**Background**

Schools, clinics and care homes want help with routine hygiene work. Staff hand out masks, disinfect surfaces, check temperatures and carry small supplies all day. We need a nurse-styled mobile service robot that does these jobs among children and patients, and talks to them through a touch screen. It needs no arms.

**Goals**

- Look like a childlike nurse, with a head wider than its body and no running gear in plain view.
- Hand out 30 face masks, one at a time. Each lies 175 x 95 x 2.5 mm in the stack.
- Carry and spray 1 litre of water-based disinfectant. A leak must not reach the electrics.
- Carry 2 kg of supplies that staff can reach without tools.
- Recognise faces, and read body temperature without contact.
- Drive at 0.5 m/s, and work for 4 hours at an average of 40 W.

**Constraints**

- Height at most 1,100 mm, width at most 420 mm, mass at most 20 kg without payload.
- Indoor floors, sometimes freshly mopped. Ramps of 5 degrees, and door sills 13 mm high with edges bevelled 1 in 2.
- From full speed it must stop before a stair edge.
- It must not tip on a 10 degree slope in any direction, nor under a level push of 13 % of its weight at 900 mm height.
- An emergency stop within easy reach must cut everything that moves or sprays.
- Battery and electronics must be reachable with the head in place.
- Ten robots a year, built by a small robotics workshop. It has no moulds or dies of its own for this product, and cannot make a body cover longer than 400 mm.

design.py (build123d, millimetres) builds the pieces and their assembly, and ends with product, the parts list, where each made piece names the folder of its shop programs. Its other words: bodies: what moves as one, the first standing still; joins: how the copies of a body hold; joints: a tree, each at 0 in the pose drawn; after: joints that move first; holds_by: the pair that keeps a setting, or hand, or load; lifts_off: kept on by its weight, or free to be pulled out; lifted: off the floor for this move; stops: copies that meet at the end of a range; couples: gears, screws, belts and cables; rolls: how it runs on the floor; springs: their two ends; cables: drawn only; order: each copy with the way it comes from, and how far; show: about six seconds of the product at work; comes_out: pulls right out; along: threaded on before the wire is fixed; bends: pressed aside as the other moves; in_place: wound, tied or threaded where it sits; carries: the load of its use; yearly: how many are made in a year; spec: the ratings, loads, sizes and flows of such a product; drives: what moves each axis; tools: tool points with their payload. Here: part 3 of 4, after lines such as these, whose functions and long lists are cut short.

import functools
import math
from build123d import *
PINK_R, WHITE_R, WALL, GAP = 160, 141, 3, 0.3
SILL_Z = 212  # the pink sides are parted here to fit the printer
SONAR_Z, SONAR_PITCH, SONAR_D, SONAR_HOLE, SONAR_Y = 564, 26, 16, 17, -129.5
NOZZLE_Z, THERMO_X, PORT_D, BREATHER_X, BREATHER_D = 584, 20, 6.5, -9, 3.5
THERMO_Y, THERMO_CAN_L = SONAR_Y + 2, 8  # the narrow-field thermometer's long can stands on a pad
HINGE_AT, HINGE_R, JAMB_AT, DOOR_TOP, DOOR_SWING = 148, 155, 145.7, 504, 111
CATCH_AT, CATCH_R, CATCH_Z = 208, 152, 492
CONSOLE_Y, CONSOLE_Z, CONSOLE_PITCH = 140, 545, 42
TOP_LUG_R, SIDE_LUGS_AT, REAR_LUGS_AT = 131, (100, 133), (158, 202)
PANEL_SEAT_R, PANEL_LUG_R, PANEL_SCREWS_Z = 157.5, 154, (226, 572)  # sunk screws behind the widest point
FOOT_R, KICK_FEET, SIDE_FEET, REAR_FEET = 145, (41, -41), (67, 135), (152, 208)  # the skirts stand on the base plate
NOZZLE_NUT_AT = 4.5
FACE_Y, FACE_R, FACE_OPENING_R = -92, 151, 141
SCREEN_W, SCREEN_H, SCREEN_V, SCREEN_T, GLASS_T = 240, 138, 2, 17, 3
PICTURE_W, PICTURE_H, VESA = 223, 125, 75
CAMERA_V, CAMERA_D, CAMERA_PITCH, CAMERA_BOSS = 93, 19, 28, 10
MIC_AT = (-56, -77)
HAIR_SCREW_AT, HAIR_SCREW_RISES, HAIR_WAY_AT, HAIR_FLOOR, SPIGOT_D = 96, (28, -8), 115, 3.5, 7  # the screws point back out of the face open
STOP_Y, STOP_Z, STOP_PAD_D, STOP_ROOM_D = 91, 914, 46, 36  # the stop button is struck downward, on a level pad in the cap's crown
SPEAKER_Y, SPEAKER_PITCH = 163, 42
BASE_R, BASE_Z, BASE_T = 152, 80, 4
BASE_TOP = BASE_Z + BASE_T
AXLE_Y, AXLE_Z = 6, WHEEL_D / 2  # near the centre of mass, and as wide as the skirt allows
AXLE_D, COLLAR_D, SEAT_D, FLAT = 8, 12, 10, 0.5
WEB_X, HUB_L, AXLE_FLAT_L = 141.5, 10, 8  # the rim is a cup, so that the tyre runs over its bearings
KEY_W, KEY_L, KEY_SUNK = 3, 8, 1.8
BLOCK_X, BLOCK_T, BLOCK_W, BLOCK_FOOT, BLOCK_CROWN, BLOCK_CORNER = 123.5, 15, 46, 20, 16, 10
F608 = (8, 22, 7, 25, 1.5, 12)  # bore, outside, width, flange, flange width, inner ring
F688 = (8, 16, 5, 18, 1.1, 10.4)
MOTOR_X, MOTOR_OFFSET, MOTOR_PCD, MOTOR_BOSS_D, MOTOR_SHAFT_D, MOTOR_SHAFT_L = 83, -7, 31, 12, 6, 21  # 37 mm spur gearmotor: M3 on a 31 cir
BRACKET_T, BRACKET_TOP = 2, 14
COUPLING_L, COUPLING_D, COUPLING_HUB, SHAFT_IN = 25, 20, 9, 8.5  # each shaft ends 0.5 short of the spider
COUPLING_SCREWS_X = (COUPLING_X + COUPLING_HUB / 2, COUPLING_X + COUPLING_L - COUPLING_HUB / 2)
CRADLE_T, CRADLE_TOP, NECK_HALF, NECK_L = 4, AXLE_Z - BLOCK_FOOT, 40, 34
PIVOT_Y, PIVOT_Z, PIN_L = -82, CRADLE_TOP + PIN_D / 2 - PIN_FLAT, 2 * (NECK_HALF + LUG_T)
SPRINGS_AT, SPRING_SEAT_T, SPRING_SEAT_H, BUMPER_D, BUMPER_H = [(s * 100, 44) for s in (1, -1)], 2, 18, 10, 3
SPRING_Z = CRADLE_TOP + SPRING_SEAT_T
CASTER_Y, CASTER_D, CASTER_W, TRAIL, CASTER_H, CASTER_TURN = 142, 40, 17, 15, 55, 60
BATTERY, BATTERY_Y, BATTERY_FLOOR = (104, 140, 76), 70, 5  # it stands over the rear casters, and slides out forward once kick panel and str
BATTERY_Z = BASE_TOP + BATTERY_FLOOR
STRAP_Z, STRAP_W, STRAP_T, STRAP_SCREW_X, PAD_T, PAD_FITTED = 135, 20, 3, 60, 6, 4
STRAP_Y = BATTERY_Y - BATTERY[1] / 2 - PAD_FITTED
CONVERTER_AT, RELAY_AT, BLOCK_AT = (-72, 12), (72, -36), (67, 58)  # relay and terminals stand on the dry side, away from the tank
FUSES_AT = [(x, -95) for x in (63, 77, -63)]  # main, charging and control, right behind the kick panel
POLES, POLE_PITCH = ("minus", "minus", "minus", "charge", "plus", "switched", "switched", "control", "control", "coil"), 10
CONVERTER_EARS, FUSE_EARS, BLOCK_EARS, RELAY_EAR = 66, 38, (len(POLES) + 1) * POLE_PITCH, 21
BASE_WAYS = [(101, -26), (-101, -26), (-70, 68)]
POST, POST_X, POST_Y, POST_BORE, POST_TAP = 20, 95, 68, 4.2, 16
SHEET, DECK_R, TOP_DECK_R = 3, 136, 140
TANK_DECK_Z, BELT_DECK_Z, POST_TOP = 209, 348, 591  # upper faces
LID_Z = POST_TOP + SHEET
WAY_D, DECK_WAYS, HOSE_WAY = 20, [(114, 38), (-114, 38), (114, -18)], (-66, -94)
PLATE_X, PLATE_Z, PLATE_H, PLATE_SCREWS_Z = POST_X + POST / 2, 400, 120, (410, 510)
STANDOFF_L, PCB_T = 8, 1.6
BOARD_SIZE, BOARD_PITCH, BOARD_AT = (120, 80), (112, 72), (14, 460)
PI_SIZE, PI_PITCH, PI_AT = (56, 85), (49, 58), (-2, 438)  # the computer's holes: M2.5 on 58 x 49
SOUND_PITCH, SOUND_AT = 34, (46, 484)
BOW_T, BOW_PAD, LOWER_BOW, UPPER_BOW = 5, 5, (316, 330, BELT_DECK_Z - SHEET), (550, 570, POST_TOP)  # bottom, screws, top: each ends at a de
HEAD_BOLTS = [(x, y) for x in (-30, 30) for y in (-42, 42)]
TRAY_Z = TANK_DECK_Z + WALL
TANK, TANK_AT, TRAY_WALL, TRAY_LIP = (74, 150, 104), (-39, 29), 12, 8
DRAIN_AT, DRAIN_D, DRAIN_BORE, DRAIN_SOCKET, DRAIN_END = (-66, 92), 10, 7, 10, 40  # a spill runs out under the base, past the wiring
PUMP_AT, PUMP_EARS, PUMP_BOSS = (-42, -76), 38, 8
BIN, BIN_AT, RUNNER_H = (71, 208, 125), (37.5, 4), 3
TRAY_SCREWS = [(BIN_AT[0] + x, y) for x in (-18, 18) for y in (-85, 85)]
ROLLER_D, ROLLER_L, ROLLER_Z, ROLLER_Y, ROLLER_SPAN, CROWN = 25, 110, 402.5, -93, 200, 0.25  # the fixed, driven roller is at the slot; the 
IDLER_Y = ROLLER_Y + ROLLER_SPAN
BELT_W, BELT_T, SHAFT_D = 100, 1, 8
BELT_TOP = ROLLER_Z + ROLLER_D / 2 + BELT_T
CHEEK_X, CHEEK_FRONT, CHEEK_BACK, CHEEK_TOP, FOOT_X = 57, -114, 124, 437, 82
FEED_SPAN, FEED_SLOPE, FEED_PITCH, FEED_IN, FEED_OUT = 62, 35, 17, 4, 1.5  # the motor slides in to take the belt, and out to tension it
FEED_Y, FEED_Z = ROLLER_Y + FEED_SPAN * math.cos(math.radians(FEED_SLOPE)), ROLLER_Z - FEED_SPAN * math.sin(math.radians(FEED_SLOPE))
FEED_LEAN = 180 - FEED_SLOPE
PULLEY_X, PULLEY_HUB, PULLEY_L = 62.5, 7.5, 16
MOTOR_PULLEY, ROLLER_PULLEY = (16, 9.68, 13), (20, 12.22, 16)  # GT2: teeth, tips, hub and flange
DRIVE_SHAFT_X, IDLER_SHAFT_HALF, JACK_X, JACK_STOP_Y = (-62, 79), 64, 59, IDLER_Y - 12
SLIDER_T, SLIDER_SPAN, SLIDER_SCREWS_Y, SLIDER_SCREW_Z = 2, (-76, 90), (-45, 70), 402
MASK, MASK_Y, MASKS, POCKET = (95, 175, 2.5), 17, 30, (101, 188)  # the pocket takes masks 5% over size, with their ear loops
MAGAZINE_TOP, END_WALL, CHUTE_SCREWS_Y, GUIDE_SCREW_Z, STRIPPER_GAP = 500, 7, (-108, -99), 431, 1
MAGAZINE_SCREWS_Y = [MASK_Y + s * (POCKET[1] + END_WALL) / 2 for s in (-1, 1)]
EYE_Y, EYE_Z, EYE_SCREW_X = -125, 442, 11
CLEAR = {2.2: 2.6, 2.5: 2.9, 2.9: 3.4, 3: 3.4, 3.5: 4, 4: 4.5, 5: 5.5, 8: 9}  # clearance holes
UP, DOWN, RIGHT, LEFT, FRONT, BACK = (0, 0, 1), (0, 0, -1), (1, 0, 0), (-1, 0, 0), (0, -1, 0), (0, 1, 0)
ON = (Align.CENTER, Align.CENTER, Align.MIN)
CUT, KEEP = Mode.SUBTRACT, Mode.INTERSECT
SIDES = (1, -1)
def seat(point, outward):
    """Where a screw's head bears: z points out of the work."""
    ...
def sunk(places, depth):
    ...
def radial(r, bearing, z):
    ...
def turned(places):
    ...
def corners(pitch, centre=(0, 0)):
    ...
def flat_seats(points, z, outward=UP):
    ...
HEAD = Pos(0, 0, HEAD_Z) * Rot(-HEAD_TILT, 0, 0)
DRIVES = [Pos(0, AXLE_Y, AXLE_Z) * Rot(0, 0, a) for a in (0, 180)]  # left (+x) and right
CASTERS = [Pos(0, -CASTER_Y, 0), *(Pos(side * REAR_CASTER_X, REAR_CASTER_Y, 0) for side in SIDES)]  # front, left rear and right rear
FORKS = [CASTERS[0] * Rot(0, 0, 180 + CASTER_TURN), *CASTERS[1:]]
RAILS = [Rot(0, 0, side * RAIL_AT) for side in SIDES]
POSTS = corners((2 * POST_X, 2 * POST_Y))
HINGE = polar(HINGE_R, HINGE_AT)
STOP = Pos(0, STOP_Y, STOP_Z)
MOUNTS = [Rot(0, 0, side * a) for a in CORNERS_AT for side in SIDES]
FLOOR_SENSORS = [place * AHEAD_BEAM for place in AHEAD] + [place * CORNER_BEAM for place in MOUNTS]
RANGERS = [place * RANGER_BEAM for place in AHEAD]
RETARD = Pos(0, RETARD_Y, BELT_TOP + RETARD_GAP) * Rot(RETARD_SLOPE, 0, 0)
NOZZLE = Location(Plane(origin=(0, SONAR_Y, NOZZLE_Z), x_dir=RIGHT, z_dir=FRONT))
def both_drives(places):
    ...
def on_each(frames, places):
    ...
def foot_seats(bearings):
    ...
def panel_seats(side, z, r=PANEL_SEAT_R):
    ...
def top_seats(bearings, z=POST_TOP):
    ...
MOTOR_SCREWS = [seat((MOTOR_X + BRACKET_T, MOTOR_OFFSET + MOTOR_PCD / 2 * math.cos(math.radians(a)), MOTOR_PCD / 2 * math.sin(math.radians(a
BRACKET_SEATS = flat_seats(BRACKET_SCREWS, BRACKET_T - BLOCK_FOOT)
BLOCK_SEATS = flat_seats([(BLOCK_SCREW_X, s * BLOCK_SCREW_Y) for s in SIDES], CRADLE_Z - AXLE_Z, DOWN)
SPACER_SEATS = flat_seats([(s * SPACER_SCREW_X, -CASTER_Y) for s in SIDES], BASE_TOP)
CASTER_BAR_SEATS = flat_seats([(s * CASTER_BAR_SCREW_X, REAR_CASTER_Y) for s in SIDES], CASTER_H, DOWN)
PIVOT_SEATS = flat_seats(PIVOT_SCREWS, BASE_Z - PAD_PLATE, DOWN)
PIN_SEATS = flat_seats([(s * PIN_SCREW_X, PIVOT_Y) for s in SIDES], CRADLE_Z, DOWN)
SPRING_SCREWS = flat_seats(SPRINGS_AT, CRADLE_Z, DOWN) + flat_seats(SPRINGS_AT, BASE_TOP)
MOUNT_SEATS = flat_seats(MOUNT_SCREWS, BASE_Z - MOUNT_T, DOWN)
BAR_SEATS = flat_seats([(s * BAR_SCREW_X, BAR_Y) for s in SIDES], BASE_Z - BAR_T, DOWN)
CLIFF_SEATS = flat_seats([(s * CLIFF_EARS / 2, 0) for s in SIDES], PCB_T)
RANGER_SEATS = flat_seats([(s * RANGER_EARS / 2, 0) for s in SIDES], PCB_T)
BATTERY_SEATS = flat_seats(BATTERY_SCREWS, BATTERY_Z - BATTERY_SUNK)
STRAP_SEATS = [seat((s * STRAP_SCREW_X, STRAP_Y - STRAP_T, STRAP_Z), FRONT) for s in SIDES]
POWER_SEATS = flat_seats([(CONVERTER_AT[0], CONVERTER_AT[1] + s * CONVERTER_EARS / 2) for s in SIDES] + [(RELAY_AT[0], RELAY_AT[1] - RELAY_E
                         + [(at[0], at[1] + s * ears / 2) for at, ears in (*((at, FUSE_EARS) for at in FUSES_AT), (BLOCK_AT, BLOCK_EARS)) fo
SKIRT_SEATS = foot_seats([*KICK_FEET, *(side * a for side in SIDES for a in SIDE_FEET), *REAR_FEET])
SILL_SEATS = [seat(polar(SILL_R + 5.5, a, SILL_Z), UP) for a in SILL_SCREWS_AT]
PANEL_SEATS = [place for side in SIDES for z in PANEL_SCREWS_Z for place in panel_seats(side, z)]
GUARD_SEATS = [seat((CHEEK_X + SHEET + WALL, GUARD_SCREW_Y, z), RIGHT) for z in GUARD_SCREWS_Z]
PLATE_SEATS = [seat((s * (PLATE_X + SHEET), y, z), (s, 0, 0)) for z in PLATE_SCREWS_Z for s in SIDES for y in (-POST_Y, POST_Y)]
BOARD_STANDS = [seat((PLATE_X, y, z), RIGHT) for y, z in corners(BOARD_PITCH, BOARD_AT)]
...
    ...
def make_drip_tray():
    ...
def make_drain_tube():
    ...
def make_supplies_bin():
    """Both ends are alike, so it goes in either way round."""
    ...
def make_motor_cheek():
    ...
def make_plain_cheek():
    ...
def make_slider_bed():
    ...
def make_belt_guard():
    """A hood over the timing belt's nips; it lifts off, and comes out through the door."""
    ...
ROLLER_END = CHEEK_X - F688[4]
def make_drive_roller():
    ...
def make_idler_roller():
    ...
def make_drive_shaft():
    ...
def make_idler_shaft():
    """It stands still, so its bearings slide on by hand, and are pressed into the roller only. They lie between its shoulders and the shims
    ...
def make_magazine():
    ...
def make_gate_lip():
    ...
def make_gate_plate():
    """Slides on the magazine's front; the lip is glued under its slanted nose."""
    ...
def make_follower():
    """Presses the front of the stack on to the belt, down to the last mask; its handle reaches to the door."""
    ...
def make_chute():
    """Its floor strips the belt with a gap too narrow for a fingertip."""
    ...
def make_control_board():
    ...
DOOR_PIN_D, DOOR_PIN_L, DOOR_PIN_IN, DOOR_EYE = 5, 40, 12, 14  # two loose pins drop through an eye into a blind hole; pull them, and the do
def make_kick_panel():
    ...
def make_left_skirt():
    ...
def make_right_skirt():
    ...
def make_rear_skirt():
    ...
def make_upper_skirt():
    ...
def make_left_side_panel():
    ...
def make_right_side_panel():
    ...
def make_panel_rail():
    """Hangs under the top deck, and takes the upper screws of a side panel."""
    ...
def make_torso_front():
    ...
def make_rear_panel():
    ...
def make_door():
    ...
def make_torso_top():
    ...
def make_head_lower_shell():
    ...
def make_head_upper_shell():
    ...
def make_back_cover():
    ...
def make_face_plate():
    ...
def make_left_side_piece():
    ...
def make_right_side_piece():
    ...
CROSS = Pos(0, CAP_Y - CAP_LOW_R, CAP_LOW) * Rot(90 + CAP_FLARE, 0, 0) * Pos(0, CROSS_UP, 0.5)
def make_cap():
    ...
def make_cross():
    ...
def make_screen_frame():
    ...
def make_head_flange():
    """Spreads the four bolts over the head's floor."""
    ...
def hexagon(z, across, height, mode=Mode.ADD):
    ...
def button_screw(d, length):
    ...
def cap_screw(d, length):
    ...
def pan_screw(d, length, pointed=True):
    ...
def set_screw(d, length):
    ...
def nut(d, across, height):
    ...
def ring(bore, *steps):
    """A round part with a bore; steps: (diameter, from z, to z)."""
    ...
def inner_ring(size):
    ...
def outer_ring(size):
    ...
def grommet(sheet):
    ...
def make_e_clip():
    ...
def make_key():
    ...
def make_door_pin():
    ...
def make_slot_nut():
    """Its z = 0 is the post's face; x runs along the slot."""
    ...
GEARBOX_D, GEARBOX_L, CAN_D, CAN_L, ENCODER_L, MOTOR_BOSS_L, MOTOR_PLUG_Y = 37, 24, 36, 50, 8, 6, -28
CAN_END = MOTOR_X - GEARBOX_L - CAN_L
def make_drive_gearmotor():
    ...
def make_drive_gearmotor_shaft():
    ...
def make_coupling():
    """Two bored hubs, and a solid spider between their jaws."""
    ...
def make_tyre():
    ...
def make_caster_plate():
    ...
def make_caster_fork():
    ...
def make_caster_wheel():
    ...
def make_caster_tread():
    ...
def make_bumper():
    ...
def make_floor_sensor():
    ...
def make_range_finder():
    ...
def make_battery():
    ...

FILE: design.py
def eared_box(size, ears, terminals):
    """A potted unit with screw ears, and terminals on top."""
    with BuildPart() as p:
        pad((0, 0), 0, size, 2, size[2])
        for x, y in ears:
            pad((x / 2, y / 2), 0, (abs(x) + 10, abs(y) + 10), 3, 3)
        for x, y in terminals:
            block(x - 3.5, x + 3.5, y - 3, y + 3, size[2], size[2] + 4)
        holes(flat_seats(ears, 3), CLEAR[4], 3)
    return p.part


def make_converter():
    return eared_box((28, 54, 14), [(0, s * CONVERTER_EARS / 2) for s in SIDES], [(0, -15), (0, 15)])


def make_fuse_holder():
    return eared_box((13, 28, 20), [(0, s * FUSE_EARS / 2) for s in SIDES], [(0, -9), (0, 9)])


def make_relay():
    return eared_box((26, 26, 26), [(0, -RELAY_EAR)], corners((16, 12)))


POLES_Y, POLE_X, STRIP_H = [(k - (len(POLES) - 1) / 2) * POLE_PITCH for k in range(len(POLES))], 5, 16
LINKS = [Pos(BLOCK_AT[0] + (-1) ** k * POLE_X, BLOCK_AT[1] + POLES_Y[k], BASE_TOP + STRIP_H) for k in range(len(POLES) - 1) if POLES[k] == POLES[k + 1]]


def make_terminal_block():
    return eared_box((20, len(POLES) * POLE_PITCH, STRIP_H), [(0, s * BLOCK_EARS / 2) for s in SIDES], [(i * POLE_X, y) for i in SIDES for y in POLES_Y])


def make_terminal_link():
    """A brass fork under the screws of two neighbouring poles."""
    with BuildPart() as p:
        block(-4.5, 4.5, -4, POLE_PITCH + 4, 0, 1)
        for y in (0, POLE_PITCH):
            block(-3.5, 3.5, y - 3, y + 3, 0, 1, CUT)
    return p.part


NECK_Y, TANK_NECK_D, TANK_CAP_H = 48, 32, 15
PORT_Z, NIPPLE_D, NIPPLE_L, ELBOW_Y, ELBOW_L = TANK[2] + TANK_CAP_H - 3, 8, 28, NECK_Y + 32, 16  # the coupling faces the door; the tank is uncoupled and filled outside


def make_tank():
    with BuildPart() as p:
        pad((0, 0), 0, TANK, 12, TANK[2])
        fillet(p.edges().group_by(Axis.Z)[-1], 6)
        rod((0, NECK_Y, TANK[2]), UP, TANK_NECK_D, TANK_CAP_H - 6)
        with BuildPart(mode=CUT) as room:
            pad((0, 0), 1.2, (TANK[0] - 2.4, TANK[1] - 2.4), 11, TANK[2] - 2.4)
            fillet(room.edges().group_by(Axis.Z)[-1], 5)
        rod((0, NECK_Y, TANK[2] - 3), UP, TANK_NECK_D - 4, TANK_CAP_H, CUT)
    return p.part


def make_tank_cap():
    top = TANK[2] + TANK_CAP_H
    with BuildPart() as p:
        rod((0, NECK_Y, top), DOWN, TANK_NECK_D + 5, TANK_CAP_H - 1)
        rod((0, NECK_Y, top - 6), DOWN, TANK_NECK_D, TANK_CAP_H, CUT)
        rod((0, NECK_Y, top), DOWN, 6, top - 4)  # dip tube
        rod((0, NECK_Y, PORT_Z), BACK, NIPPLE_D - 1, NIPPLE_L - 3)
        rod((0, NECK_Y + NIPPLE_L, PORT_Z), FRONT, NIPPLE_D, 5)
        rod((0, NECK_Y, top - 1), DOWN, 4, top, CUT)
        rod((0, NECK_Y, PORT_Z), BACK, 3, NIPPLE_L, CUT)
        rod((9, NECK_Y, top), DOWN, 1, 6, CUT)  # vent
    return p.part


def make_tank_coupling():
    mouth = NECK_Y + NIPPLE_L - 8
    with BuildPart() as p:
        rod((0, mouth, PORT_Z), BACK, 15, 18)
        rod((0, ELBOW_Y, PORT_Z), LEFT, 11, ELBOW_L)
        block(0, 12, mouth, mouth + 8, PORT_Z - 5, PORT_Z + 5)  # thumb latch
        rod((0, mouth, PORT_Z), BACK, NIPPLE_D - 1, 3, CUT)
        rod((0, mouth + 3, PORT_Z), BACK, NIPPLE_D, 5, CUT)
        rod((0, mouth, PORT_Z), BACK, 3, ELBOW_Y + 1.5 - mouth, CUT)
        rod((0, ELBOW_Y, PORT_Z), LEFT, 3, ELBOW_L, CUT)
        rod((-ELBOW_L, ELBOW_Y, PORT_Z), RIGHT, 6, 10, CUT)
    return p.part


PUMP_PORT_X, PUMP_PORT_Y, PUMP_H = -18, 7, 41


def make_pump():
    with BuildPart() as p:
        pad((0, 0), 0, (24, PUMP_EARS + 9), 4, 3)
        block(-30, -6, -14, 14, 2, 30)
        rod((-6, 0, 16), RIGHT, 27, 36)
        block(22, 30, -4, 4, 24, 33)  # socket
        bosses(flat_seats([(PUMP_PORT_X, s * PUMP_PORT_Y) for s in SIDES], PUMP_H), 11, 12)
        holes(flat_seats([(PUMP_PORT_X, s * PUMP_PORT_Y) for s in SIDES], PUMP_H), 6, 10)
        holes(flat_seats([(PUMP_PORT_X, s * PUMP_PORT_Y) for s in SIDES], PUMP_H), 3, 20)
        holes(flat_seats([(0, s * PUMP_EARS / 2) for s in SIDES], 3), CLEAR[2.9], 3)
    return p.part


NOZZLE_L, NOZZLE_THREAD, NOZZLE_TIP = 22, 8.5, 20


def make_nozzle():
    """Its z = 0 bears on the back of the sensor bow; the jet points forward and down."""
    with BuildPart() as p:
        hexagon(-5, 10, 5)
        rod((0, 0, -5), DOWN, 10, NOZZLE_L - 5)
        rod((0, 0, 0), UP, 6, NOZZLE_THREAD)
        rod((0, 0, 0), UP, 4.8, NOZZLE_TIP)
        rod((0, 0, -NOZZLE_L), UP, 6, 10, CUT)
        rod((0, 0, -NOZZLE_L), UP, 2.5, NOZZLE_L + NOZZLE_TIP - 2, CUT)
        rod((0, 0, NOZZLE_TIP - 3), Vector(0, -1, 0.6).normalized(), 0.8, 5, CUT)
    return p.part


FEED_L, FEED_SHAFT_D, FEED_SHAFT_L = 52, 4, 13

def make_feed_gearmotor():
    with BuildPart() as p:
        rod((0, 0, 0), LEFT, 25, 21)
        rod((0, 0, 0), LEFT, 24.4, FEED_L - 3)
        block(-FEED_L, 3 - FEED_L, -4, 4, -6, 6)  # socket
        rod((0, 0, 0), RIGHT, 7, 2.5)
        rod((-8, 0, 0), RIGHT, FEED_SHAFT_D + 0.06, 11, CUT)
        holes([seat((0, 0, s * FEED_PITCH / 2), RIGHT) for s in SIDES], 3, 5)
    return p.part


def make_feed_gearmotor_shaft():
    with BuildPart() as p:
        rod((-8, 0, 0), RIGHT, FEED_SHAFT_D, FEED_SHAFT_L + 8)
        block(4, FEED_SHAFT_L, FEED_SHAFT_D / 2 - FLAT, 2, -2, 2, CUT)
    return p.part


def pulley(bore, teeth, tips, hub):
    with BuildPart() as p:
        with BuildSketch(Plane.YZ.offset(PULLEY_HUB)):
            Circle(tips / 2)
            with PolarLocations(tips / 2 - 0.15, teeth):
                Circle(0.6, mode=CUT)
        extrude(amount=7)
        rod((0, 0, 0), RIGHT, hub, PULLEY_HUB)
        rod((PULLEY_L, 0, 0), LEFT, hub, 1.5)
        rod((0, 0, 0), RIGHT, bore, PULLEY_L, CUT)
        rod((PULLEY_HUB / 2, 0, 0), BACK, 3, hub / 2, CUT)
    return p.part


def make_timing_belt():
    return band(FEED_SPAN, MOTOR_PULLEY[1] / 2, ROLLER_PULLEY[1] / 2, 0.8, 6)


def make_conveyor_belt():
    return band(ROLLER_SPAN, ROLLER_D / 2, ROLLER_D / 2, BELT_T, BELT_W)


def masks(height):
    with BuildPart() as p:
        pad((0, 0), 0, MASK, 3, height)
    return p.part


def make_outlet_sensor():
    with BuildPart() as p:
        block(-16, 16, -7, 7, 0, PCB_T)
        block(-5, 5, -3, 3, -7, 0)
        block(-15, -7, -5, 5, PCB_T, 7)
        holes([seat((EYE_SCREW_X, 0, PCB_T), UP)], CLEAR[2.2], PCB_T)
    return p.part


def make_ultrasonic_module():
    with BuildPart() as p:
        block(-22.5, 22.5, SONAR_Y, SONAR_Y + PCB_T, SONAR_Z - 10, SONAR_Z + 10)
        block(-6, 6, SONAR_Y, SONAR_Y + 8, SONAR_Z - 9, SONAR_Z - 4)
        for side in SIDES:
            rod((side * SONAR_PITCH / 2, SONAR_Y, SONAR_Z), FRONT, SONAR_D, 12.5)
            rod((side * SONAR_PITCH / 2, SONAR_Y - 11, SONAR_Z), FRONT, SONAR_D - 3, 2, CUT)
        holes(SONAR_SEATS, 2.4, PCB_T)
    return p.part


def make_thermometer():
    with BuildPart() as p:
        block(THERMO_X - 6, THERMO_X + 11, THERMO_Y, THERMO_Y + PCB_T, NOZZLE_Z - 5.5, NOZZLE_Z + 5.5)
        block(THERMO_X - 5, THERMO_X + 1, THERMO_Y, THERMO_Y + 7, NOZZLE_Z - 5, NOZZLE_Z + 4)
        rod((THERMO_X, THERMO_Y, NOZZLE_Z), FRONT, 8.2, THERMO_CAN_L)
        holes([THERMO_SEAT], 2.4, PCB_T)
    return p.part


def make_computer():
    low = -PI_PITCH[1] / 2 - 3.5
    with BuildPart() as p:
        pad((0, low + PI_SIZE[1] / 2), 0, PI_SIZE, 3, PCB_T)
        for x, w, h in ((19, 13, 16), (1, 13, 16), (-18, 16, 13.5)):  # USB stacks and network socket
            block(x - w / 2, x + w / 2, low + PI_SIZE[1] - 16, low + PI_SIZE[1] + 2, PCB_T, PCB_T + h)
        for y in (11.2, 26, 39.5):  # supply and video sockets
            block(-PI_SIZE[0] / 2 - 1, 6 - PI_SIZE[0] / 2, low + y - 4, low + y + 4, PCB_T, PCB_T + 3.2)
        block(22, 27, -25, 25, PCB_T, PCB_T + 8.5)
        for k in range(5):  # heat sink
            block(-3 + 3.2 * k, -1.8 + 3.2 * k, -11, 4, PCB_T, PCB_T + 10)
        holes(flat_seats(corners(PI_PITCH), PCB_T), 2.7, PCB_T)
    return p.part


def make_sound_card():
    with BuildPart() as p:
        pad((0, 0), 0, (24, SOUND_PITCH + 7), 2, PCB_T)
        block(-5, 5, -5, 5, PCB_T, PCB_T + 2)
        for x in (-8, 8):
            block(x - 3.5, x + 3.5, 8, SOUND_PITCH / 2 + 3.5, PCB_T, PCB_T + 6)
        block(5, 12, -8, 1, PCB_T, PCB_T + 4)
        holes(flat_seats([(0, s * SOUND_PITCH / 2) for s in SIDES], PCB_T), 2.7, PCB_T)
    return p.part


def make_screen():
    with BuildPart() as p:
        block(-SCREEN_W / 2, SCREEN_W / 2, FACE_Y, FACE_Y + GLASS_T, SCREEN_V - SCREEN_H / 2, SCREEN_V + SCREEN_H / 2)
        block(4 - SCREEN_W / 2, SCREEN_W / 2 - 4, FACE_Y + GLASS_T, FACE_Y + SCREEN_T, SCREEN_V - SCREEN_H / 2 + 3, SCREEN_V + SCREEN_H / 2 - 3)
        block(-PICTURE_W / 2, PICTURE_W / 2, FACE_Y, FACE_Y + 2, SCREEN_V - PICTURE_H / 2, SCREEN_V + PICTURE_H / 2, CUT)
        block(-18, 18, FACE_Y + SCREEN_T, FACE_Y + SCREEN_T + 5, SCREEN_V - 4, SCREEN_V + 4)  # video and touch sockets
        holes(sunk(VESA_SEATS, SHEET), 4, 7)
    return p.part


def make_screen_panel():
    with BuildPart() as p:
        block(-PICTURE_W / 2, PICTURE_W / 2, FACE_Y, FACE_Y + 2, SCREEN_V - PICTURE_H / 2, SCREEN_V + PICTURE_H / 2)
    return p.part


CAMERA_Y = FACE_Y + WALL + CAMERA_BOSS


def make_camera():
    with BuildPart() as p:
        block(-19, 19, CAMERA_Y, CAMERA_Y + PCB_T, CAMERA_V - 19, CAMERA_V + 19)
        block(-5, 5, CAMERA_Y, CAMERA_Y + 6, CAMERA_V - 3, CAMERA_V + 3)
        rod((0, CAMERA_Y, CAMERA_V), FRONT, 14, CAMERA_BOSS)
        rod((0, FACE_Y - 1.5, CAMERA_V), BACK, CAMERA_D, 7)
        with Locations(seat((0, FACE_Y - 1.5, CAMERA_V), BACK)):
            Cone(CAMERA_D / 2 - 2, 3.5, 2.5, align=ON, mode=CUT)
        holes(CAMERA_SEATS, 2.4, PCB_T)
    return p.part


def make_speaker():
    with BuildPart() as p:
        pad((0, 0), 0, (52, 52), 5, 2)
        with Locations((0, 0, 2)):
            Cone(23, 14, 8, align=ON)
        rod((0, 0, 10), UP, 28, 10)
        Cone(21, 8, 6, align=ON, mode=CUT)
        holes(flat_seats(corners((SPEAKER_PITCH, SPEAKER_PITCH)), 2), CLEAR[2.9], 2)
    return p.part


def make_charging_socket():
    with BuildPart() as p:
        turn_z([(0, -13), (3.25, -13), (3.25, -8), (4, -8), (4, 0), (5, 0), (5, 2), (2.8, 2), (2.8, -8), (0, -8)])
    return p.part


def make_stop_mushroom():
    with BuildPart() as p:
        rod((0, 0, 14), UP, 40, 10)
        fillet(p.edges().group_by(Axis.Z)[-1], 7)
        rod((0, 0, 8), UP, 16, 6)
    return p.part


# ---------------------------------------------------------------- where the copies go

SPINS = [drive * Rot(-90, 0, 0) for drive in DRIVES]  # the flats face backward on the left, forward on the right
WHEEL_BEARINGS = both_drives([seat((BLOCK_X - F608[4], 0, 0), RIGHT), seat((COLLAR_X, 0, 0), LEFT)])
CLIPS = [drive * Location(Plane(origin=(CLIP_X, 0, 0), x_dir=FRONT, z_dir=RIGHT)) for drive in DRIVES]
COUPLING_SEATS = [spin * seat((x, 0, d / 2 - FLAT + 6), UP) for spin in SPINS for x, d in zip(COUPLING_SCREWS_X, (MOTOR_SHAFT_D, AXLE_D))]
END_WASHERS = both_drives([seat((WEB_X + HUB_L, 0, 0), RIGHT)])
SPRING_SEATS = flat_seats(SPRINGS_AT, CRADLE_TOP) + flat_seats(SPRINGS_AT, BASE_Z, DOWN)
STRAP = Location(Plane(origin=(0, STRAP_Y, STRAP_Z), x_dir=RIGHT, z_dir=FRONT))
SLIDER_NUTS = turned(sunk(cheek_seats(SLIDER_SCREWS_Y, SLIDER_SCREW_Z), SHEET + SLIDER_T))
CASTER_WHEELS = [fork * Pos(0, TRAIL, CASTER_D / 2) for fork in FORKS]
POST_SEATS = flat_seats(POSTS, BASE_Z, DOWN) + flat_seats(POSTS, LID_Z)
DECK_NUTS = tab_seats(TANK_DECK_Z) + tab_seats(BELT_DECK_Z)
DECK_SEATS = turned(sunk(DECK_NUTS, SHEET + POST))
BOW_SEATS = bow_seats(LOWER_BOW) + bow_seats(UPPER_BOW)
SLOT_NUTS = sorted((Location(Plane(origin=place.position, x_dir=UP, z_dir=Plane(place).z_dir)) for place in sunk(PLATE_SEATS, SHEET) + sunk(BOW_SEATS, BOW_PAD)), key=lambda place: round(place.position.Z))
GROMMETS = flat_seats(DECK_WAYS, TANK_DECK_Z) + flat_seats(DECK_WAYS + [HOSE_WAY], BELT_DECK_Z) + [CHEEK_WAY]
ROLLER, IDLER, FEED = Pos(0, ROLLER_Y, ROLLER_Z), Pos(0, IDLER_Y, ROLLER_Z), Pos(CHEEK_X, FEED_Y, FEED_Z)
ROLLER_BEARINGS = [ROLLER * seat((s * ROLLER_END, 0, 0), (s, 0, 0)) for s in SIDES] + [IDLER * seat((s * (ROLLER_L / 2 + F688[4]), 0, 0), (-s, 0, 0)) for s in SIDES]
SHIMS = turned(ROLLER_BEARINGS[2:])
STACK_TOP = BELT_TOP + MASKS * MASK[2]
PULLEY_SEATS = [seat((PULLEY_X + PULLEY_HUB / 2, y + d / 2 - FLAT + 4, z), BACK) for y, z, d in ((FEED_Y, FEED_Z, FEED_SHAFT_D), (ROLLER_Y, ROLLER_Z, SHAFT_D))]
JACK_SEATS = [seat((s * JACK_X, JACK_STOP_Y + 20, ROLLER_Z), BACK) for s in SIDES]
GUIDE_SEATS = cheek_seats(MAGAZINE_SCREWS_Y, GUIDE_SCREW_Z) + cheek_seats(CHUTE_SCREWS_Y, GUIDE_SCREW_Z)
STAND_X = PLATE_X + STANDOFF_L
BOARD = Location(Plane(origin=(STAND_X, *BOARD_AT), x_dir=BACK, z_dir=RIGHT))
COMPUTER, SOUND = (Location(Plane(origin=(-STAND_X, *at), x_dir=FRONT, z_dir=LEFT)) for at in (PI_AT, SOUND_AT))
BOARD_SEATS, COMPUTER_SEATS = (sunk(stands, -STANDOFF_L - PCB_T) for stands in (BOARD_STANDS, PI_STANDS + SOUND_STANDS))
INSERTS_IN = {
    "Battery tray-1": sunk(STRAP_SEATS, STRAP_T),
    "Kick panel-1": sunk(foot_seats(KICK_FEET), BASE_T),
    **{f"{name} skirt-1": sunk(foot_seats([side * a for a in SIDE_FEET]), BASE_T) + panel_seats(side, PANEL_SCREWS_Z[0], PANEL_LUG_R) for name, side in zip(("Left", "Right"), SIDES)},
    "Rear skirt-1": sunk(foot_seats(REAR_FEET), BASE_T),
    **{f"Panel rail-{n}": top_seats([side * a for a in SIDE_LUGS_AT]) + panel_seats(side, PANEL_SCREWS_Z[1], PANEL_LUG_R) for n, side in enumerate(SIDES, 1)},
    "Rear panel-1": top_seats(REAR_LUGS_AT),
    "Face plate-1": [HEAD * place for place in sunk(ARM_SEATS, SHEET)],
}
LARGE_INSERTS = [place for places in INSERTS_IN.values() for place in places]
INSERT_HOSTS = [host for host, places in INSERTS_IN.items() for _ in places]
SMALL_INSERTS = sunk(GATE_SEATS, WALL) + [HEAD * place for place in sunk(FACE_SEATS, WALL) + sunk(BACK_SEATS, 2)]
DOOR_PINS = [Pos(HINGE.X, HINGE.Y, z) for z in (SILL_Z - DOOR_PIN_IN, DOOR_TOP - DOOR_PIN_IN)]
CATCH = radial(CATCH_R, CATCH_AT, CATCH_Z)
BIN_CATCH = sunk(on_each([BIN_PLACE], BIN_MAGNETS) + HOME_MAGNET, 3)
MAIN, CHARGE = (seat((x, CONSOLE_Y, CONSOLE_Z), BACK) for x in (-CONSOLE_PITCH, CONSOLE_PITCH))
BEHIND = Pos(0, 0, -WALL) * Rot(180, 0, 0)
SPEAKER = HEAD * Location(Plane(origin=(0, SPEAKER_Y, 0), x_dir=RIGHT, z_dir=FRONT))
MIC = HEAD * seat((MIC_AT[0], FACE_Y + WALL, MIC_AT[1]), BACK)
TANK_PLACE, PUMP = Pos(*TANK_AT, TRAY_Z + RUNNER_H), Pos(*PUMP_AT, TRAY_Z + PUMP_BOSS)
ON_HEAD = {name: [HEAD * place for place in places] for name, places in dict(face=FACE_SEATS, vesa=VESA_SEATS, arms=ARM_SEATS, camera=CAMERA_SEATS, back=BACK_SEATS, speaker=SPEAKER_SEATS, lap=LAP_SEATS, hair=HAIR_SEATS, cap=CAP_SEATS).items()}


def at(places, piece):
    return [place * piece for place in places]


if __name__ == "__main__":
    assembly = Compound(children=[
        make_base_plate(),  # Base plate-1
        make_drive_cradle(),  # Drive cradle-1
        *at(DRIVES, make_motor_bracket()),  # Motor bracket
        *at(DRIVES, make_drive_gearmotor()),  # Drive gearmotor
        *at(SPINS, make_drive_gearmotor_shaft()),  # Drive gearmotor shaft
        *at(both_drives(MOTOR_SCREWS), button_screw(3, 6)),  # Gearmotor screw
        *at(both_drives(BRACKET_SEATS), button_screw(4, 6)),  # Bracket screw
        *at(SPINS, make_coupling()),  # Coupling
        *at(COUPLING_SEATS, set_screw(4, 6)),  # Coupling set screw
        *at(DRIVES, make_bearing_block()),  # Bearing block
        *at(both_drives(BLOCK_SEATS), button_screw(5, 16)),  # Block screw
        *at(WHEEL_BEARINGS, outer_ring(F608)),  # Wheel bearing outer ring
        *at(WHEEL_BEARINGS, inner_ring(F608)),  # Wheel bearing inner ring
        *at(sunk(WHEEL_BEARINGS[::2], -F608[2]), make_bearing_spacer()),  # Bearing spacer
        *at(SPINS, make_axle()),  # Axle
        *at(CLIPS, make_e_clip()),  # Axle clip
        *at([spin * Pos(KEY_X, 0, SEAT_D / 2 - KEY_SUNK) for spin in SPINS], make_key()),  # Wheel key
        *at(DRIVES, make_wheel_rim()),  # Wheel rim
        *at(SPINS, make_tyre()),  # Tyre
        *at(END_WASHERS, ring(4.3, (16, 0, 1))),  # End washer
        *at(sunk(END_WASHERS, -1), button_screw(4, 10)),  # End screw
        *at(CASTERS, make_caster_plate()),  # Caster plate
        *at(FORKS, make_caster_fork()),  # Caster fork
        *at(CASTER_WHEELS, make_caster_wheel()),  # Caster wheel
        *at(CASTER_WHEELS, make_caster_tread()),  # Caster tread
        make_caster_spacer(),  # Caster spacer-1
        *at(SPACER_SEATS, button_screw(5, 16)),  # Spacer screw
        make_caster_bar(),  # Caster bar-1
        *at(CASTER_BAR_SEATS, cap_screw(4, 30)),  # Caster bar screw
        make_pivot_block(),  # Pivot block-1
        *at(PIVOT_SEATS, button_screw(4, 10)),  # Pivot block screw
        Pos(0, PIVOT_Y, PIVOT_Z) * make_pivot_pin(),  # Pivot pin-1
        *at(PIN_SEATS, button_screw(4, 12)),  # Pivot pin screw
        *at(flat_seats(SPRINGS_AT, SPRING_Z), make_cradle_spring()),  # Cradle spring
        *at(SPRING_SEATS, make_spring_seat()),  # Spring seat
        *at(SPRING_SCREWS, pan_screw(3.5, 13)),  # Spring seat screw
        *at(flat_seats(SPRINGS_AT, BASE_Z - SPRING_SEAT_H), make_bumper()),  # Bumper
        make_sensor_bar(),  # Sensor bar-1
        *at(BAR_SEATS, button_screw(4, 10)),  # Sensor bar screw
        *at(MOUNTS, make_sensor_mount()),  # Sensor mount
        *at(on_each(MOUNTS, MOUNT_SEATS), button_screw(4, 8)),  # Sensor mount screw
        *at(FLOOR_SENSORS, make_floor_sensor()),  # Floor sensor
        *at(on_each(FLOOR_SENSORS, CLIFF_SEATS), pan_screw(2.9, 9.5)),  # Floor sensor screw
        *at(RANGERS, make_range_finder()),  # Range finder
        *at(on_each(RANGERS, RANGER_SEATS), pan_screw(2.2, 6.5)),  # Range finder screw
        make_battery_tray(),  # Battery tray-1
        *at(BATTERY_SEATS, button_screw(4, 6)),  # Battery tray screw
        Pos(0, BATTERY_Y, BATTERY_Z) * make_battery(),  # Battery-1
        STRAP * Pos(0, 0, -PAD_T) * make_battery_pad(),  # Battery pad-1
        STRAP * make_battery_strap(),  # Battery strap-1
        *at(STRAP_SEATS, button_screw(4, 10)),  # Strap screw
        Pos(*CONVERTER_AT, BASE_TOP) * make_converter(),  # Converter-1
        Pos(*FUSES_AT[0], BASE_TOP) * make_fuse_holder(),  # Main fuse-1
        Pos(*FUSES_AT[1], BASE_TOP) * make_fuse_holder(),  # Charging fuse-1
        Pos(*FUSES_AT[2], BASE_TOP) * make_fuse_holder(),  # Control fuse-1
        Pos(*RELAY_AT, BASE_TOP) * make_relay(),  # Relay-1
        Pos(*BLOCK_AT, BASE_TOP) * make_terminal_block(),  # Terminal block-1
        *at(LINKS, make_terminal_link()),  # Terminal link
        *at(POWER_SEATS, button_screw(4, 6)),  # Power part screw
        *at(flat_seats(BASE_WAYS, BASE_TOP), grommet(BASE_T)),  # Base grommet
        *at([Pos(x, y, BASE_TOP) for x, y in POSTS], make_post()),  # Post
        *at(POST_SEATS, button_screw(5, 16)),  # Post screw
        *at(SLOT_NUTS, make_slot_nut()),  # Slot nut
        *at(PLATE_SEATS, button_screw(5, 8)),  # Frame screw
        *at(DECK_SEATS, button_screw(5, 25)),  # Deck screw
        *at(DECK_NUTS, ring(5, (CLINCH_M5_HOLE, -0.9, 0), (8.7, 0, 2))),  # Deck nut
        make_tank_deck(),  # Tank deck-1
        make_conveyor_deck(),  # Conveyor deck-1
        make_top_deck(),  # Top deck-1
        *at(GROMMETS, grommet(SHEET)),  # Grommet
        make_lower_bow(),  # Lower bow-1
        make_sensor_bow(),  # Sensor bow-1
        *at(BOW_SEATS, button_screw(5, 10)),  # Bow screw
        make_drip_tray(),  # Drip tray-1
        *at(flat_seats(TRAY_SCREWS, TRAY_Z), button_screw(3, 6)),  # Tray screw
        TANK_PLACE * make_tank(),  # Tank-1
        TANK_PLACE * make_tank_cap(),  # Tank cap-1
        TANK_PLACE * make_tank_coupling(),  # Tank coupling-1
        Pos(*DRAIN_AT, DRAIN_END) * make_drain_tube(),  # Drain tube-1
        PUMP * make_pump(),  # Pump-1
        *at(PUMP_SEATS, pan_screw(2.9, 9.5)),  # Pump screw
        NOZZLE * make_nozzle(),  # Nozzle-1
        NOZZLE * Pos(0, 0, NOZZLE_NUT_AT) * nut(6, 10, 3),  # Nozzle nut-1
        BIN_PLACE * make_supplies_bin(),  # Supplies bin-1
        *at(BIN_CATCH, ring(0, (10, 0, 3))),  # Bin magnet
        make_motor_cheek(),  # Motor cheek-1
        make_plain_cheek(),  # Plain cheek-1
        *at(FOOT_SEATS, button_screw(3, 6)),  # Foot screw
        make_slider_bed(),  # Slider bed-1
        *at(cheek_seats(SLIDER_SCREWS_Y, SLIDER_SCREW_Z), button_screw(4, 8)),  # Slider screw
        *at(SLIDER_NUTS, ring(4, (CLINCH_M4_HOLE, -0.9, 0), (7.9, 0, 2))),  # Slider nut
        ROLLER * make_drive_shaft(),  # Drive shaft-1
        ROLLER * make_drive_roller(),  # Drive roller-1
        ROLLER * seat((0, SHAFT_D / 2 - FLAT + 8, 0), BACK) * set_screw(4, 8),  # Roller set screw-1
        IDLER * make_idler_shaft(),  # Idler shaft-1
        IDLER * make_idler_roller(),  # Idler roller-1
        *at(ROLLER_BEARINGS, outer_ring(F688)),  # Roller bearing outer ring
        *at(ROLLER_BEARINGS, inner_ring(F688)),  # Roller bearing inner ring
        *at(SHIMS, ring(8.1, (F688[5], 0, 0.8))),  # Idler shim
        *at(JACK_SEATS, set_screw(4, 20)),  # Tracking screw
        ROLLER * make_conveyor_belt(),  # Conveyor belt-1
        FEED * Rot(FEED_LEAN, 0, 0) * make_feed_gearmotor(),  # Feed gearmotor-1
        FEED * make_feed_gearmotor_shaft(),  # Feed gearmotor shaft-1
        *at(FEED_SEATS, button_screw(3, 6)),  # Feed motor screw
        Pos(PULLEY_X, FEED_Y, FEED_Z) * pulley(FEED_SHAFT_D, *MOTOR_PULLEY),  # Motor pulley-1
        Pos(PULLEY_X, ROLLER_Y, ROLLER_Z) * pulley(SHAFT_D, *ROLLER_PULLEY),  # Roller pulley-1
        *at(PULLEY_SEATS, set_screw(3, 4)),  # Pulley set screw
        Pos(PULLEY_X + PULLEY_HUB + 3.5, FEED_Y, FEED_Z) * Rot(FEED_LEAN, 0, 0) * make_timing_belt(),  # Timing belt-1
        make_belt_guard(),  # Belt guard-1
        *at(GUARD_SEATS, button_screw(3, 6)),  # Guard screw
        make_magazine(),  # Magazine-1
        RETARD * make_gate_lip(),  # Gate lip-1
        make_gate_plate(),  # Gate plate-1
        *at(GATE_SEATS, button_screw(3, 8)),  # Gate screw
        make_chute(),  # Chute-1
        *at(GUIDE_SEATS, pan_screw(2.9, 9.5)),  # Guide screw
        Pos(0, EYE_Y, EYE_Z) * make_outlet_sensor(),  # Outlet sensor-1
        EYE_SEAT * pan_screw(2.2, 6.5),  # Outlet sensor screw-1
        Pos(0, MASK_Y, BELT_TOP) * masks(MASK[2]),  # Mask-1
        Pos(0, MASK_Y, BELT_TOP + MASK[2]) * masks((MASKS - 1) * MASK[2]),  # Mask stack-1
        Pos(0, MASK_Y - POCKET[1] / 2 + 1, STACK_TOP) * make_follower(),  # Follower-1
        make_ultrasonic_module(),  # Ultrasonic module-1
        make_thermometer(),  # Thermometer-1

        *at(SONAR_SEATS + [THERMO_SEAT], pan_screw(2.2, 6.5)),  # Sensor screw
        make_board_plate(),  # Board plate-1
        *at(BOARD_STANDS, ring(3, (STANDOFF_HOLE, 0, STANDOFF_L))),  # Board standoff
        BOARD * make_control_board(),  # Control board-1
        *at(BOARD_SEATS, button_screw(3, 6)),  # Board screw
        make_computer_plate(),  # Computer plate-1
        *at(PI_STANDS + SOUND_STANDS, ring(2.5, (STANDOFF_HOLE, 0, STANDOFF_L))),  # Computer standoff
        COMPUTER * make_computer(),  # Computer-1
        SOUND * make_sound_card(),  # Sound card-1
        *at(COMPUTER_SEATS, pan_screw(2.5, 6, pointed=False)),  # Computer screw
        make_torso_front(),  # Torso front-1
        *at(front_seats(UPPER_BOW, WHITE_R), pan_screw(3.5, 13)),  # Front screw
        make_kick_panel(),  # Kick panel-1
        make_left_skirt(),  # Left skirt-1
        make_right_skirt(),  # Right skirt-1
        make_rear_skirt(),  # Rear skirt-1
        *at(SILL_SEATS, button_screw(3, 6)),  # Sill screw
        *at(SKIRT_SEATS, button_screw(4, 12)),  # Skirt screw
        make_upper_skirt(),  # Upper skirt-1
        *at(front_seats(LOWER_BOW, WHITE_R + WALL), pan_screw(3.5, 16)),  # Apron screw
        make_left_side_panel(),  # Left side panel-1
        make_right_side_panel(),  # Right side panel-1
        make_rear_panel(),  # Rear panel-1
        *at(PANEL_SEATS, button_screw(4, 10)),  # Panel screw
        *at(RAILS, make_panel_rail()),  # Panel rail
        *at(TOP_LUG_SEATS, button_screw(4, 10)),  # Top deck screw
        *at(LARGE_INSERTS, ring(4, (5, -8, 0))),  # M4 insert
        *at(SMALL_INSERTS, ring(3, (4, -5, 0))),  # M3 insert
        make_door(),  # Door-1
        *at(DOOR_PINS, make_door_pin()),  # Door pin
        *at([CATCH] + turned([CATCH]), ring(0, (10, 0, 3))),  # Door magnet
        STOP * ring(0, (22, -24, 0), (29, 0, 8), (15, -36, -24)),  # Stop button-1
        STOP * make_stop_mushroom(),  # Stop mushroom-1
        STOP * BEHIND * nut(22, 27, 5),  # Stop button nut-1
        MAIN * ring(0, (20, -20, 0), (24, 0, 2), (17, 2, 5), (14, -30, -20)),  # Main switch-1
        MAIN * BEHIND * nut(20, 24, 4),  # Main switch nut-1
        CHARGE * make_charging_socket(),  # Charging socket-1
        CHARGE * BEHIND * nut(8, 13, 4),  # Charging socket nut-1
        make_torso_top(),  # Torso top-1
        *at(flat_seats(HEAD_BOLTS, POST_TOP, DOWN), ring(5, (CLINCH_M5_HOLE, -0.9, 0), (8.7, 0, 2))),  # Head nut
        *at(HEAD_SEATS, cap_screw(5, 20)),  # Head bolt
        HEAD * make_head_lower_shell(),  # Head lower shell-1
        HEAD * make_head_upper_shell(),  # Head upper shell-1
        *at(ON_HEAD["lap"], pan_screw(3.5, 13)),  # Lap screw
        HEAD * make_left_side_piece(),  # Left side piece-1
        HEAD * make_right_side_piece(),  # Right side piece-1
        *at(ON_HEAD["hair"], pan_screw(2.9, 13)),  # Side piece screw
        HEAD * make_cap(),  # Cap-1
        *at(ON_HEAD["cap"], pan_screw(3.5, 13)),  # Cap screw
        HEAD * CROSS * make_cross(),  # Cross-1
        make_head_flange(),  # Head flange-1
        HEAD * make_screen_frame(),  # Screen frame-1
        *at(ON_HEAD["arms"], button_screw(4, 10)),  # Screen frame screw
        HEAD * make_screen(),  # Screen-1
        HEAD * make_screen_panel(),  # Screen panel-1
        *at(ON_HEAD["vesa"], button_screw(4, 8)),  # Screen screw
        HEAD * make_face_plate(),  # Face plate-1
        *at(ON_HEAD["face"], button_screw(3, 8)),  # Face screw
        HEAD * make_camera(),  # Camera-1
        *at(ON_HEAD["camera"], pan_screw(2.2, 6.5)),  # Camera screw
        MIC * ring(0, (9.7, 0, 6)),  # Microphone-1
        HEAD * make_back_cover(),  # Back cover-1
        *at(ON_HEAD["back"], button_screw(3, 8)),  # Back cover screw
        SPEAKER * make_speaker(),  # Speaker-1
        *at(ON_HEAD["speaker"], pan_screw(2.9, 9.5)),  # Speaker screw
    ])


# ---------------------------------------------------------------- the product

def made(name, material, finish):
    return {name: {"folder": name.lower().replace(" ", "_"), "material": material, "finish": finish}}


def unit(bought, finish, grams, material="ABS", **more):
    return {"bought": bought, "finish": finish, "grams": grams, "material": material, **more}


def thread(place, d, pitch, depth, male=False):
    return {"male": male, "d": d, "pitch": pitch, "from": tuple(place.position), "to": tuple((place * Pos(0, 0, -depth)).position)}


def copies(name, *numbers):
    return [f"{name}-{n}" for n in numbers]


def put(names, way=UP, travel=40):
    return {"put": [names] if isinstance(names, str) else names, "from": tuple(way), "travel": travel}


def driven(name, places, *numbers, travel=30):
    """Steps for copies that go in along their own axes, those of one direction together."""
    ways = {}
    for n in numbers or range(1, len(places) + 1):
        ways.setdefault(tuple(round(v, 5) for v in Plane(places[n - 1]).z_dir), []).append(f"{name}-{n}")
    return [put(names, way, travel) for way, names in ways.items()]


def group(name, first, *steps):
    return {"group": name, "steps": [{"put": [first] if isinstance(first, str) else first}, *steps]}


def bearing(name, n):
    return [f"{name} bearing outer ring-{n}", f"{name} bearing inner ring-{n}"]


def with_inserts(host, *steps):
    return group(host, host, *driven("M4 insert", LARGE_INSERTS, *(n for n, name in enumerate(INSERT_HOSTS, 1) if name == host)), *steps)


def caster_step(n):
    return put([f"Caster {part}-{n}" for part in ("plate", "fork", "wheel", "tread")], DOWN, 60)


def sensor_steps(name, places, *numbers):
    """Each sensor goes on along its beam, and takes two screws."""
    return [put(names, Plane(places[n - 1]).z_dir) for n in numbers for names in (f"{name}-{n}", copies(f"{name} screw", 2 * n - 1, 2 * n))]


def corner_steps(n):
    return [group(f"corner {n}", f"Sensor mount-{n}", *sensor_steps("Floor sensor", FLOOR_SENSORS, n + 2)), put(f"@corner {n}", DOWN, 80), put(copies("Sensor mount screw", 2 * n - 1, 2 * n), DOWN)]


def drive_steps(n):
    """The bearings are pressed in by their flanges. The axle is pressed to its collar with the inner bearing's inner ring standing on a sleeve."""
    out, back, side = (RIGHT, LEFT, BACK) if n == 1 else (LEFT, RIGHT, FRONT)
    return [
        group(f"motor {n}", f"Motor bracket-{n}", put([f"Drive gearmotor-{n}", f"Drive gearmotor shaft-{n}"], back, 60), put(copies("Gearmotor screw", *range(4 * n - 3, 4 * n + 1)), out),
              put(f"Coupling-{n}", out), *driven("Coupling set screw", COUPLING_SEATS, 2 * n - 1)),
        put(f"@motor {n}", UP, 60), *driven("Bracket screw", both_drives(BRACKET_SEATS), 2 * n - 1, 2 * n),
        group(f"axle {n}", f"Bearing block-{n}", put(bearing("Wheel", 2 * n - 1), back), put(f"Bearing spacer-{n}", out), put(bearing("Wheel", 2 * n), out), put(f"Axle-{n}", out, 60), put(f"Axle clip-{n}", side)),
        put(f"@axle {n}", out, 80), *driven("Block screw", both_drives(BLOCK_SEATS), 2 * n - 1, 2 * n), *driven("Coupling set screw", COUPLING_SEATS, 2 * n),
        put(f"Wheel key-{n}", side), group(f"wheel {n}", f"Wheel rim-{n}", put(f"Tyre-{n}", out)), put(f"@wheel {n}", out), put(f"End washer-{n}", out), put(f"End screw-{n}", out),
    ]


def wheel_body(n):
    return [*(f"{name}-{n}" for name in ("Axle", "Drive gearmotor shaft", "Coupling", "Axle clip", "Bearing spacer", "Wheel key", "Wheel rim", "Tyre", "End washer", "End screw")),
            *copies("Coupling set screw", 2 * n - 1, 2 * n), *copies("Wheel bearing inner ring", 2 * n - 1, 2 * n)]


def lead(d, finish, *points, start="frame"):
    """A cable or hose along straight runs, with bends of over three diameters' radius. start: the body that its first end moves with."""
    points = [Vector(p) for p in points]
    ways = [(b - a).normalized() for a, b in zip(points, points[1:])]
    through = [(points[0], ways[0])]
    for corner, a, b in zip(points[1:], ways, ways[1:]):
        run = max(3.4 * d * math.tan(math.radians(a.get_angle(b)) / 2), 5)
        through += [(corner - a * run, a), (corner + b * run, b)]
    through.append((points[-1], ways[-1]))
    return {"d": d, "finish": f"{finish} rubber", "through": [["frame" if k else start, [round(v, 1) for v in p], [round(v, 3) for v in way]] for k, (p, way) in enumerate(through)]}


def in_head(x, y, v):
    return (HEAD * Pos(x, y, v)).position


SOCKET_Y = FACE_Y + SCREEN_T + 5


def service_loop(x, y, socket):
    """Up through the neck at x, y, round the back of the head, and forward to a socket on the face."""
    return [(x, y, 635), in_head(socket[0], 75, -55), in_head(socket[0], 75, socket[2]), in_head(*socket)]


def way_up(n, i, j, z):
    """A place in one of the decks' cable holes; i counts outward and j backward."""
    x, y = DECK_WAYS[n]
    return (x + math.copysign(3.4, x) * i, y + 3.4 * j, z)


def riser(n, i, j, z):
    """From a height under the tank deck, up through both decks."""
    return [way_up(n, i, j, z), way_up(n, i, j, BELT_DECK_Z + 17)]


def terminal(pole, row, z):
    """Up from a screw of the terminal block; poles count from 1, and row 1 is the outer one."""
    return [(BLOCK_AT[0] + row * POLE_X, BLOCK_AT[1] + POLES_Y[pole - 1], level_) for level_ in (BASE_TOP + STRIP_H + 4, z)]


def onto(at, x, y, z, height):
    """Down on to a terminal of a unit on the base plate."""
    return [(at[0] + x, at[1] + y, level_) for level_ in (z, BASE_TOP + height)]


def beside(points, x, y, z):
    """The run of a pair's second wire."""
    return [Vector(p) + Vector(x, y, z) for p in points]


def through_base(n, i, j, z0, z1):
    """Up through one of the base plate's cable holes; i counts outward and j backward."""
    x, y = BASE_WAYS[n]
    return [(x + math.copysign(3.4, x) * i, y + 3.4 * j, z) for z in (z0, z1)]


def from_motor(side):
    """Forward out of a gearmotor's end cap, out to the side, and up through the base plate."""
    x, y = side * (CAN_END - ENCODER_L / 2), AXLE_Y + side * MOTOR_OFFSET + MOTOR_PLUG_Y - MOTOR_OFFSET
    return [(x, y, AXLE_Z), (x, -44, AXLE_Z), (side * 78, -44, AXLE_Z), *through_base((1 - side) // 2, -1.2, 0, AXLE_Z, 118)]


def from_floor_sensor(n):
    return [(FLOOR_SENSORS[n - 1] * Pos(0, -out, 3.5)).position for out in (12, 22)]


def from_ranger(n):
    return [(RANGERS[n - 1] * Pos(x, -2, -out)).position for x, out in ((3.5, 5), (3.5, 19))]


# Sockets along the control board's lower and upper edges, as x on the board, and along its front and rear edges, as y.
SOCKETS = {"supply": 34, "left wheel": 14, "right wheel": -11, "pump": -28, "conveyor": -37, "sonar": -32, "thermometer": -16, "outlet": -2, "usb": 25}
END_SOCKETS = {"floor": 19.5, "range": -0.5, "control": -2}


def to_socket(name, edge, run=30, aside=0):
    return [(BOARD * Pos(SOCKETS[name] + aside, edge * (BOARD_SIZE[1] / 2 + out), PCB_T + 3)).position for out in (run, -4)]


def to_end_socket(name, edge, run, aside=0, lift=0):
    out, level_ = edge * (BOARD_SIZE[0] / 2 + run), END_SOCKETS[name] + aside
    return [(BOARD * Pos(x, y, PCB_T + 3 + lift)).position for x, y in ((out, -BOARD_SIZE[1] / 2 - 20), (out, level_), (edge * (BOARD_SIZE[0] / 2 - 4), level_))]


def sensor_lead(k, *run):
    """One of the eight leads from under the hem. They rise in a ring round the pump's; six share the floor plug, and two the range plug."""
    a, side = math.radians(22.5 + 45 * (k // 2)), (-1) ** k
    socket = ("floor", -1, 20 - 2.6 * (k // 2), 6.5 - 2.6 * k) if k < 6 else ("range", -1, 11, 17 - 2.6 * k)
    return lead(2.5, "grey", *run, *riser(2, 1.8 * side * math.sin(a), -1.8 * math.cos(a), 192), *to_end_socket(*socket, lift=1.3 * side))


SWITCH_RUN = [(-96, 48, 392), (-96, 48, CONSOLE_Z), (-CONSOLE_PITCH, 62, CONSOLE_Z), (-CONSOLE_PITCH, CONSOLE_Y - 30, CONSOLE_Z)]
CHARGE_RUN = [(-98, 30, 388), (-98, 30, 525), (CONSOLE_PITCH, 70, 525), (CONSOLE_PITCH, 98, CONSOLE_Z), (CONSOLE_PITCH, CONSOLE_Y - 13, CONSOLE_Z)]
STOP_RUN = [(-90, 39, 385), (-90, 39, 535), (-40, 45, 562), (9, 10, 562), (9, 10, 625), (40, 40, 690), (34, 70, 800), (0, STOP_Y, STOP_Z - 66), (0, STOP_Y, STOP_Z - 36)]

PINK, WHITE, NYLON = "#e3aeae paint", "white paint", "light grey plastic"
BENT, PLAIN = "aluminium 5052-H32", "aluminium"
FACE_WAY, HEAD_UP = Plane(ON_HEAD["face"][0]).z_dir, Plane(HEAD).z_dir
HEAD_WAYS = {side: Plane(HEAD * radial(0, side * HAIR_WAY_AT, 0)).z_dir for side in SIDES}
GEARMOTOR = "DC spur gear motor 37 mm, 545 frame, back-drivable, 12 V 38 W, 70:1, 100 rpm, 1.5 N m, with Hall encoder"
TERMINALS = "barrier terminal block 10 pole, shrouded, 25 A, with links 1-2, 2-3, 6-7 and 8-9"
FEED_MOTOR = "DC gear motor 25 mm, 12 V 4 W, 100:1, 60 rpm, 0.3 N m"
CASTER = "swivel caster with threaded stem M8 x 20, 40 mm wheel, 25 kg"
SCREEN = "touch screen 10.1 inch, 5 V 4 W, VESA 75"
STOP_BUTTON = "emergency stop button 22 mm, latching, normally closed, 24 V 3 A"
MAIN_SWITCH = "latching push switch 20 mm, 24 V 20 A"
TANK_UNIT = "HDPE canister 1 litre, 74 x 150 x 104, with vented cap, dip tube and coupling nipple"
ORIGIN = Location()
BELT_PER_DEGREE = math.pi * (ROLLER_D + BELT_T) / 360 * MOTOR_PULLEY[0] / ROLLER_PULLEY[0]  # of the motor: 65 mm/s
MASK_BACK = (POCKET[1] - MASK[1]) / 2

product = {
    "name": "Nurse-styled care robot",
    "yearly": 10,
    "pieces": {
        **made("Base plate", "mild steel S235", "zinc steel"),
        **made("Drive cradle", "mild steel S235", "zinc steel"),
        **made("Motor bracket", "steel DC01", "zinc steel"),
        **made("Bearing block", "aluminium 6061-T6", PLAIN),
        **made("Bearing spacer", "stainless steel 303", "stainless steel"),
        **made("Axle", "stainless steel 303", "stainless steel"),
        **made("Wheel rim", "aluminium 6061-T6", PLAIN),
        **made("Caster spacer", "aluminium 6061-T6", PLAIN),
        **made("Caster bar", "mild steel S235", "zinc steel"),
        **made("Pivot block", "PA12", NYLON),
        **made("Pivot pin", "stainless steel 303", "stainless steel"),
        **made("Sensor mount", "PA12", "black plastic"),
        **made("Sensor bar", "PA12", "black plastic"),
        **made("Cradle spring", "stainless steel 304", "stainless steel"),
        **made("Spring seat", "PA12", NYLON),
        **made("Battery tray", "PA12", NYLON),
        **made("Battery strap", BENT, PLAIN),
        **made("Battery pad", "foam", "black foam"),
        **made("Post", "aluminium 6063-T6", PLAIN),
        **made("Tank deck", BENT, PLAIN),
        **made("Conveyor deck", BENT, PLAIN),
        **made("Top deck", BENT, "black paint"),
        **made("Board plate", BENT, PLAIN),
        **made("Computer plate", BENT, PLAIN),
        **made("Lower bow", "PA12", NYLON),
        **made("Sensor bow", "PA12", "black plastic"),
        **made("Drip tray", "PA12", "light grey paint"),
        **made("Drain tube", "aluminium 6063-T6", PLAIN),
        **made("Supplies bin", "PA12", "white plastic"),
        **made("Motor cheek", BENT, PLAIN),
        **made("Plain cheek", BENT, PLAIN),
        **made("Slider bed", BENT, PLAIN),
        **made("Drive shaft", "stainless steel 303", "stainless steel"),
        **made("Idler shaft", "stainless steel 303", "stainless steel"),
        **made("Drive roller", "acetal (POM)", "black plastic"),
        **made("Idler roller", "acetal (POM)", "black plastic"),
        **made("Belt guard", "PA12", NYLON),
        **made("Magazine", "PA12", "black plastic"),
        **made("Gate lip", "rubber EPDM", "black rubber"),
        **made("Gate plate", "PA12", "black plastic"),
        **made("Follower", "stainless steel 304", "stainless steel"),
        **made("Chute", "PA12", "black plastic"),
        **made("Control board", "FR4", "green plastic"),
        **made("Torso front", "acrylic", "white plastic"),
        **made("Kick panel", "PA12", PINK),
        **made("Left skirt", "PA12", PINK),
        **made("Right skirt", "PA12", PINK),
        **made("Rear skirt", "PA12", PINK),
        **made("Upper skirt", "PA12", PINK),
        **made("Left side panel", "PA12", PINK),
        **made("Right side panel", "PA12", PINK),
        **made("Panel rail", "PA12", NYLON),
        **made("Rear panel", "PA12", PINK),
        **made("Door", "PA12", PINK),
        **made("Torso top", "PA12", WHITE),
        **made("Head lower shell", "PA12", WHITE),
        **made("Head upper shell", "PA12", WHITE),
        **made("Back cover", "PA12", WHITE),
        **made("Face plate", "PA12", WHITE),
        **made("Left side piece", "PA12", PINK),
        **made("Right side piece", "PA12", PINK),
        **made("Cap", "PA12", PINK),
        **made("Cross", "acrylic", "#c8102e plastic"),
        **made("Screen frame", BENT, PLAIN),
        **made("Head flange", BENT, PLAIN),
        "Drive gearmotor": unit(GEARMOTOR, "steel", 310, "steel", threads=[thread(place, 3, 0.5, 5) for place in sunk(MOTOR_SCREWS, BRACKET_T)]),
        "Drive gearmotor shaft": unit(GEARMOTOR, "steel", 7, "steel"),
        "Coupling": unit("jaw coupling 20 x 25, bores 6 and 8", PLAIN, 18, "aluminium", threads=[thread(Pos(x, 0, COUPLING_D / 2), 4, 0.7, 7) for x in COUPLING_SCREWS_X]),
